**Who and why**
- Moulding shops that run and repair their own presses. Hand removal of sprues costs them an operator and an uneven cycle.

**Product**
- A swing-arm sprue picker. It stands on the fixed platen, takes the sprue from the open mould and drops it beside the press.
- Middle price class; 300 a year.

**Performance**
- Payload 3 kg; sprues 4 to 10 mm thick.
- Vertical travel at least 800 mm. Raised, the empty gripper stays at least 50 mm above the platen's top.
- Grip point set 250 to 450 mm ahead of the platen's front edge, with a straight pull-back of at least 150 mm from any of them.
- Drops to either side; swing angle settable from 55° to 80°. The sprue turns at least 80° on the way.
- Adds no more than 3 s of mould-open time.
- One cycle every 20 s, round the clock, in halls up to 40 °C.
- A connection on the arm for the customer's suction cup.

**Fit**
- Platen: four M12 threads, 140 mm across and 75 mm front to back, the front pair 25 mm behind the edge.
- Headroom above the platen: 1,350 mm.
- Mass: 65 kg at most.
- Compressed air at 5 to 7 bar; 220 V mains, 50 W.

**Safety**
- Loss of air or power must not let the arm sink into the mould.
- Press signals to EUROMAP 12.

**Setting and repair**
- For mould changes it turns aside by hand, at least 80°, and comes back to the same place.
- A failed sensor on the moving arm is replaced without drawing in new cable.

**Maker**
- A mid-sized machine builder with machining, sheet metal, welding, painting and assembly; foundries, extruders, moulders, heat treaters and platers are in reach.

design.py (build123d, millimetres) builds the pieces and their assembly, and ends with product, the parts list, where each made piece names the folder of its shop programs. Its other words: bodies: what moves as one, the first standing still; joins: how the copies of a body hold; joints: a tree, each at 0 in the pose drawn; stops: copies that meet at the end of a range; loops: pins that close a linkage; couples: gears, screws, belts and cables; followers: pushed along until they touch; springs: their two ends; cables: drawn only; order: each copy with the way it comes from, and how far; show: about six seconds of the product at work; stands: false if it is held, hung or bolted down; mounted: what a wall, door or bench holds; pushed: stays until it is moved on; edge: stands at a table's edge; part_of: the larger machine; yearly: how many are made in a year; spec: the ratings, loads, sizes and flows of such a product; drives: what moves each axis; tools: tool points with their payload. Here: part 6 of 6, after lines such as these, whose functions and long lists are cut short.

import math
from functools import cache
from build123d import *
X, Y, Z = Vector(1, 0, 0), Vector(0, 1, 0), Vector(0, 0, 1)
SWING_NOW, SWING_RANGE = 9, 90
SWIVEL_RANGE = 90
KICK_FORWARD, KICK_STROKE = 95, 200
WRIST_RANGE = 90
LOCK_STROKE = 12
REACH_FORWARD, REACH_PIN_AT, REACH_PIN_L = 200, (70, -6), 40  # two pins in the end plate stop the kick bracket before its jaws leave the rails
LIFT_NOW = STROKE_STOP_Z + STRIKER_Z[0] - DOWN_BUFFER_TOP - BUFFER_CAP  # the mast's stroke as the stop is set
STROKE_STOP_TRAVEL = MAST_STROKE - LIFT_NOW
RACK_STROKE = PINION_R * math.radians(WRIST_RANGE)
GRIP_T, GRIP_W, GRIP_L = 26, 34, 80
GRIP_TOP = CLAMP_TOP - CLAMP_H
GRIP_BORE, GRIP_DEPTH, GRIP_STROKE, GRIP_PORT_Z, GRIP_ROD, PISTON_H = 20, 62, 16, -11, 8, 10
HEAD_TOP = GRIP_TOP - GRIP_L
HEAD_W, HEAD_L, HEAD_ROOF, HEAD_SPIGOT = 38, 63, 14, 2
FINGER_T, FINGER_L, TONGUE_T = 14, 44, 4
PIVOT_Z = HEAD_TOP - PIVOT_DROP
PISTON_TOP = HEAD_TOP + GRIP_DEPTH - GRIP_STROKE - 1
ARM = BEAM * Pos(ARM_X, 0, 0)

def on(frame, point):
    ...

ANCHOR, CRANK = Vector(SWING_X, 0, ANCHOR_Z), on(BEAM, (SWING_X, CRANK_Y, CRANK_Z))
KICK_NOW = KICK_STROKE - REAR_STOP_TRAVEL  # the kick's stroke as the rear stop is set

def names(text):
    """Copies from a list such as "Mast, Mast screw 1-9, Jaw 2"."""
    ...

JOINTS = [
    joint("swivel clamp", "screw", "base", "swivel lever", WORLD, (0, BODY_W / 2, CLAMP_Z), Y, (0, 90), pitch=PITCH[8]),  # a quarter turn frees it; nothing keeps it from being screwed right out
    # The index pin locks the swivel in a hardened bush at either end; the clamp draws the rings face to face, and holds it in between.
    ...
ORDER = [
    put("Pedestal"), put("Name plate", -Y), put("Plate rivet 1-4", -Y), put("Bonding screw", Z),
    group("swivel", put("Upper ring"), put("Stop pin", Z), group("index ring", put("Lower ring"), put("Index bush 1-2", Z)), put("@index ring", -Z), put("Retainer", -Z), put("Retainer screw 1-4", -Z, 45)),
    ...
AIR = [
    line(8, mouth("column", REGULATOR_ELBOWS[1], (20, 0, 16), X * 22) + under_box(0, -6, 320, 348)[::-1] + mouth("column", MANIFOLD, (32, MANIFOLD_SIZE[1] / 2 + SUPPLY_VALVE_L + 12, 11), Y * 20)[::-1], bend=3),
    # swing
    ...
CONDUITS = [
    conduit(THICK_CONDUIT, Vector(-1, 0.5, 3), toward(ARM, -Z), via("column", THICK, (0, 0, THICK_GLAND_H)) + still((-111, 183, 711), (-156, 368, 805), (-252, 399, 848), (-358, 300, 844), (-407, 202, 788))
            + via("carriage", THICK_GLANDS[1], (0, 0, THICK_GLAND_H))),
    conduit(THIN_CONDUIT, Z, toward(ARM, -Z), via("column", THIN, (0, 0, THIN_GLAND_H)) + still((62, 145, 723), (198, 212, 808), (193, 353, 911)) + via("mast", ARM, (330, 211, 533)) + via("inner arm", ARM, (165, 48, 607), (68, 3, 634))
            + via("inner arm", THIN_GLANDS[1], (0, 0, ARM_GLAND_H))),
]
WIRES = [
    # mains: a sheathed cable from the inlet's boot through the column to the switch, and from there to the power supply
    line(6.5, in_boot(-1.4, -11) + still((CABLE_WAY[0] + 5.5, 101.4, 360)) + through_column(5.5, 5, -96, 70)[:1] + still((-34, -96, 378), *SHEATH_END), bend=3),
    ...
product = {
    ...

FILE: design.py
    "joins": [*[[rivet, "Pedestal-1", "press"] for rivet in names("Plate rivet 1-4")], ["Stop pin-1", "Upper ring-1", "press"], ["Root bracket-1", "Swing shaft-1", "clamp"], ["Swing lever-1", "Swing shaft-1", "clamp"],
              ["Gripper clamp-1", "Wrist pinion-1", "clamp"], ["Gripper clamp-1", "Gripper body-1", "clamp"], ["Cross pin-1", "Gripper piston-1", "press"], ["Grip switch-1", "Gripper body-1", "clamp"],
              ["Kick tie-1", "Kick cylinder-1", "tie"], ["Rod bush-1", "Gripper head-1", "press"], ["Mains switch-1", "Box cover-1", "snap"], ["Mains inlet-1", "Valve chassis-1", "snap"], ["Inlet boot-1", "Mains inlet-1", "press"],
              ["Piston magnet-1", "Gripper piston-1", "glue"], ["Limit pin-1", "Mast-1", "press"], *[[f"Beam dowel-{n}", "Root bracket-1", "press"] for n in range(1, 5)],
              *[[f"Earth stud-{n}", sheet, "press"] for n, sheet in enumerate(names("Valve chassis, Valve cover, Box chassis, Box cover"), 1)],
              *[[nut, "Valve chassis-1", "press"] for nut in names("Clinch nut 1-12")], *[[standoff, "Box chassis-1", "press"] for standoff in names("Board standoff 1-5")],
              *[[f"Tube tie-{n}", "Lift cylinder-1", "tie"] for n in range(1, 7)],
              *[pair for n in (1, 2) for pair in ([f"Idler pin-{n}", f"Pulley fork-{n}", "press"], [f"Jaw pin-{n}", "Gripper head-1", "press"], [f"Swing band-{n}", "Swing cylinder-1", "tie"],
                                                  [f"Swing band-{n}", f"Reed switch-{n}", "tie"], [f"Lamp-{n}", "Box cover-1", "snap"], [f"Wrist bearing outer-{n}", "Wrist body-1", "press"],
                                                  [f"Kick band-{n}", "Kick cylinder-1", "tie"], [f"Kick band-{n}", f"Reed switch-{n + 2}", "tie"], [f"Index bush-{n}", "Lower ring-1", "press"],
                                                  [f"Fork pin-{n}", f"Pulley fork-{n}", "press"], [f"Reach pin-{n}", "End plate-1", "press"])]],
    "joints": JOINTS,
    "stops": [{"joint": "swivel", "at": end, "between": ["Stop pin-1", "Lower ring-1"]} for end in (0, SWIVEL_RANGE)]
             + [{"joint": "stroke stop", "at": STROKE_STOP_TRAVEL, "between": ["Stroke stop-1", "Limit pin-1"]}, {"joint": "reach", "at": -REACH_FORWARD, "between": ["Kick bracket-1", "Reach pin-1"]}],
    "loops": [{"between": ["swing rod", "crank"], "at": CRANK, "axis": X}],
    "couples": [{"follows": "upper idler", "drive": "lift", "between": ["Idler-2", "Belt plate-1"], "belt": "Belt-1"},  # the carriage holds one run of the belt
                {"follows": "lower idler", "drive": "upper idler", "between": ["Idler-1", "Idler-2"], "belt": "Belt-1"},
                {"follows": "telescope", "drive": "upper idler", "between": ["Belt end plate-1", "Idler-2"], "belt": "Belt-1"},  # the inner arm hangs on the other
                {"follows": "wrist", "drive": "rack", "ratio": WRIST_RANGE / RACK_STROKE, "between": ["Wrist pinion-1", "Rack piston-1"]}],
    "followers": [{"joint": name, "between": pair, "toward": 1} for name, pair in (
        ("swing absorber", ["Swing absorber cap-1", "Swing lever-1"]), ("front absorber", ["Kick absorber cap-1", "Anvil bolt-1"]), ("rear absorber", ["Kick absorber cap-2", "Kick stop-1"]),
        ("descent absorber", ["Descent absorber cap-1", "Stroke stop-1"]), ("rise absorber", ["Short absorber cap-1", "Mast foot-1"]))]
    + [{"joint": name, "between": [jaw, "Cross pin-1"], "pushed": True} for name, jaw in zip(("near jaw", "far jaw"), names("Jaw 1-2"))],
    "springs": [{"copy": "Gripper spring-1", "from": ["gripper", on(ARM, (0, 0, HEAD_TOP + HEAD_SPIGOT))], "to": ["gripper piston", on(ARM, (0, 0, PISTON_TOP - PISTON_H))]}],
    # Rated at 6 bar, peak at 7 bar, from bores and levers. Kick and lift: on the rod's side. Grip and lock: less their springs.
    # The swing's figure holds from 30 degrees out; toward home, where the arm hangs plumb, the crank gives less, down to 39 N m
    "drives": [{"joint": "swing", "by": ["Swing cylinder-1", "Swing rod-1"], "rated": 94, "peak": 110, "speed": 150},
               {"joint": "kick", "by": ["Kick cylinder-1", "Kick rod-1"], "rated": 245, "peak": 285, "speed": 700},
               {"joint": "lift", "by": ["Lift cylinder-1", "Lift rod-1"], "rated": 415, "peak": 480, "speed": 900},
               {"joint": "rack", "by": ["Wrist body-1", "Rack piston-1"], "rated": 120, "peak": 140, "speed": 45},
               {"joint": "grip", "by": ["Gripper body-1", "Gripper piston-1"], "rated": 150, "peak": 180, "speed": 120},
               {"joint": "lock", "by": ["Lock cylinder-1", "Lock plunger-1"], "rated": 44, "peak": 55, "speed": 120}],  # the supply pressure works the lock, not the controller
    "tools": [{"on": "Gripper head-1", "at": on(ARM, (0, 0, PIVOT_Z - FINGER_L + 10)), "payload_kg": 3}],

    # Rails: 220 V, 1 A from the mains inlet (slow 2 A fuse in the live) through the two-pole rocker to the power supply; each chassis and cover has its earth stud, and the column bears on both chassis with bare bosses;
    # 24 V, 2.2 A from the power supply to the board (2 A fuse; 1.1 A with every load on); 5 V, 0.1 A from the board's regulator; air at 5 to 7 bar from the filter regulator.
    # Valve coils (swing in, swing out, lift, kick, grip, release, vacuum; 42 mA each): transistors Q1 to Q7, plug "valves", one cable to the valve terminal. The wrist shares the swing valve.
    # Switches, on optocouplers U3 to U5, each lead with its own plug: "swing in", "swing out", "grip air", "suction"; "gripper", through the thin conduit to the socket on the wrist;
    # "carriage", through the thick conduit to the distributor for the arm-up switch and the kick's two. The supply valve's pressure switch comes in by plug "valves".
    # The gripper's switch finds the piston's magnet when the jaws have shut on nothing; the grip pressure switch only confirms the air.
    # Press (EUROMAP 12 signals, 14 of the socket's pins): its emergency stop, its guard and mould open come in by plug "press". Plug "permits" takes out K1 (mould may close, Q8), K2 (eject, Q9),
    # K3 (the picker's stop chain) and K4 (mould area free). K3 and K4 are wired past the processor, and K1 and K4 get their 24 V only from the arm-up or the swing-out switch. Pendant: RS-485 and a stop contact, plug "pendant".
    # Stop button (plug "stop"), pendant stop, press stop and guard lie in series. Any of them cuts the 24 V of all coils, and the supply valve shuts and vents the terminal, as it does under 4 bar.
    # Nothing is driven then: the check throttle keeps the lift from sinking, the lock's spring engages if the arm is up, the closed-centre valve holds the swing, and the two-coil valve keeps the grip.
    # The check throttle's button lets the trapped air out of the lift, for setting the stroke by hand and before service.
    # Fan: plug "fan", on the 24 V rail. Lamps: Q10 and Q11, plug "lamps". Buzzer: Q12.
    "cables": CONDUITS + AIR + WIRES,
    "order": ORDER,
    "show": [{"move": {"lock": LOCK_STROKE, "swing": -SWING_NOW, "swing setting": 0, "grip": GRIP_STROKE}, "seconds": 0.5}, {"move": {"lift": LIFT_NOW}, "seconds": 0.7}, {"move": {"kick": -KICK_FORWARD}, "seconds": 0.4},
             {"move": {"grip": 0}, "seconds": 0.2}, {"move": {"kick": KICK_NOW - KICK_FORWARD}, "seconds": 0.4}, {"move": {"lift": 0}, "seconds": 0.7},
             {"move": {"swing": SWING_RANGE - SWING_NOW, "swing setting": 0, "rack": RACK_STROKE}, "seconds": 0.9}, {"move": {"lift": LIFT_NOW}, "seconds": 0.6}, {"move": {"grip": GRIP_STROKE}, "seconds": 0.2},
             {"move": {"lift": 0}, "seconds": 0.6}, {"move": {"swing": 0, "swing setting": 0, "rack": 0, "kick": 0, "grip": 0}, "seconds": 0.9}],
    "spec": {"grams": 54800, "volts": 220, "watts": 50,
             "loads": [{"in": "Wrist body-1", "bar": 7}, {"in": "Gripper body-1", "bar": 7}],
             "flows": [{"of": "air", "bar": 6, "in": on(ARM, (0, GRIP_W / 2 - 7, GRIP_TOP + GRIP_PORT_Z)), "out": on(ARM, (0, 0, PISTON_TOP + 3)), "bore": 2.5}]},
}
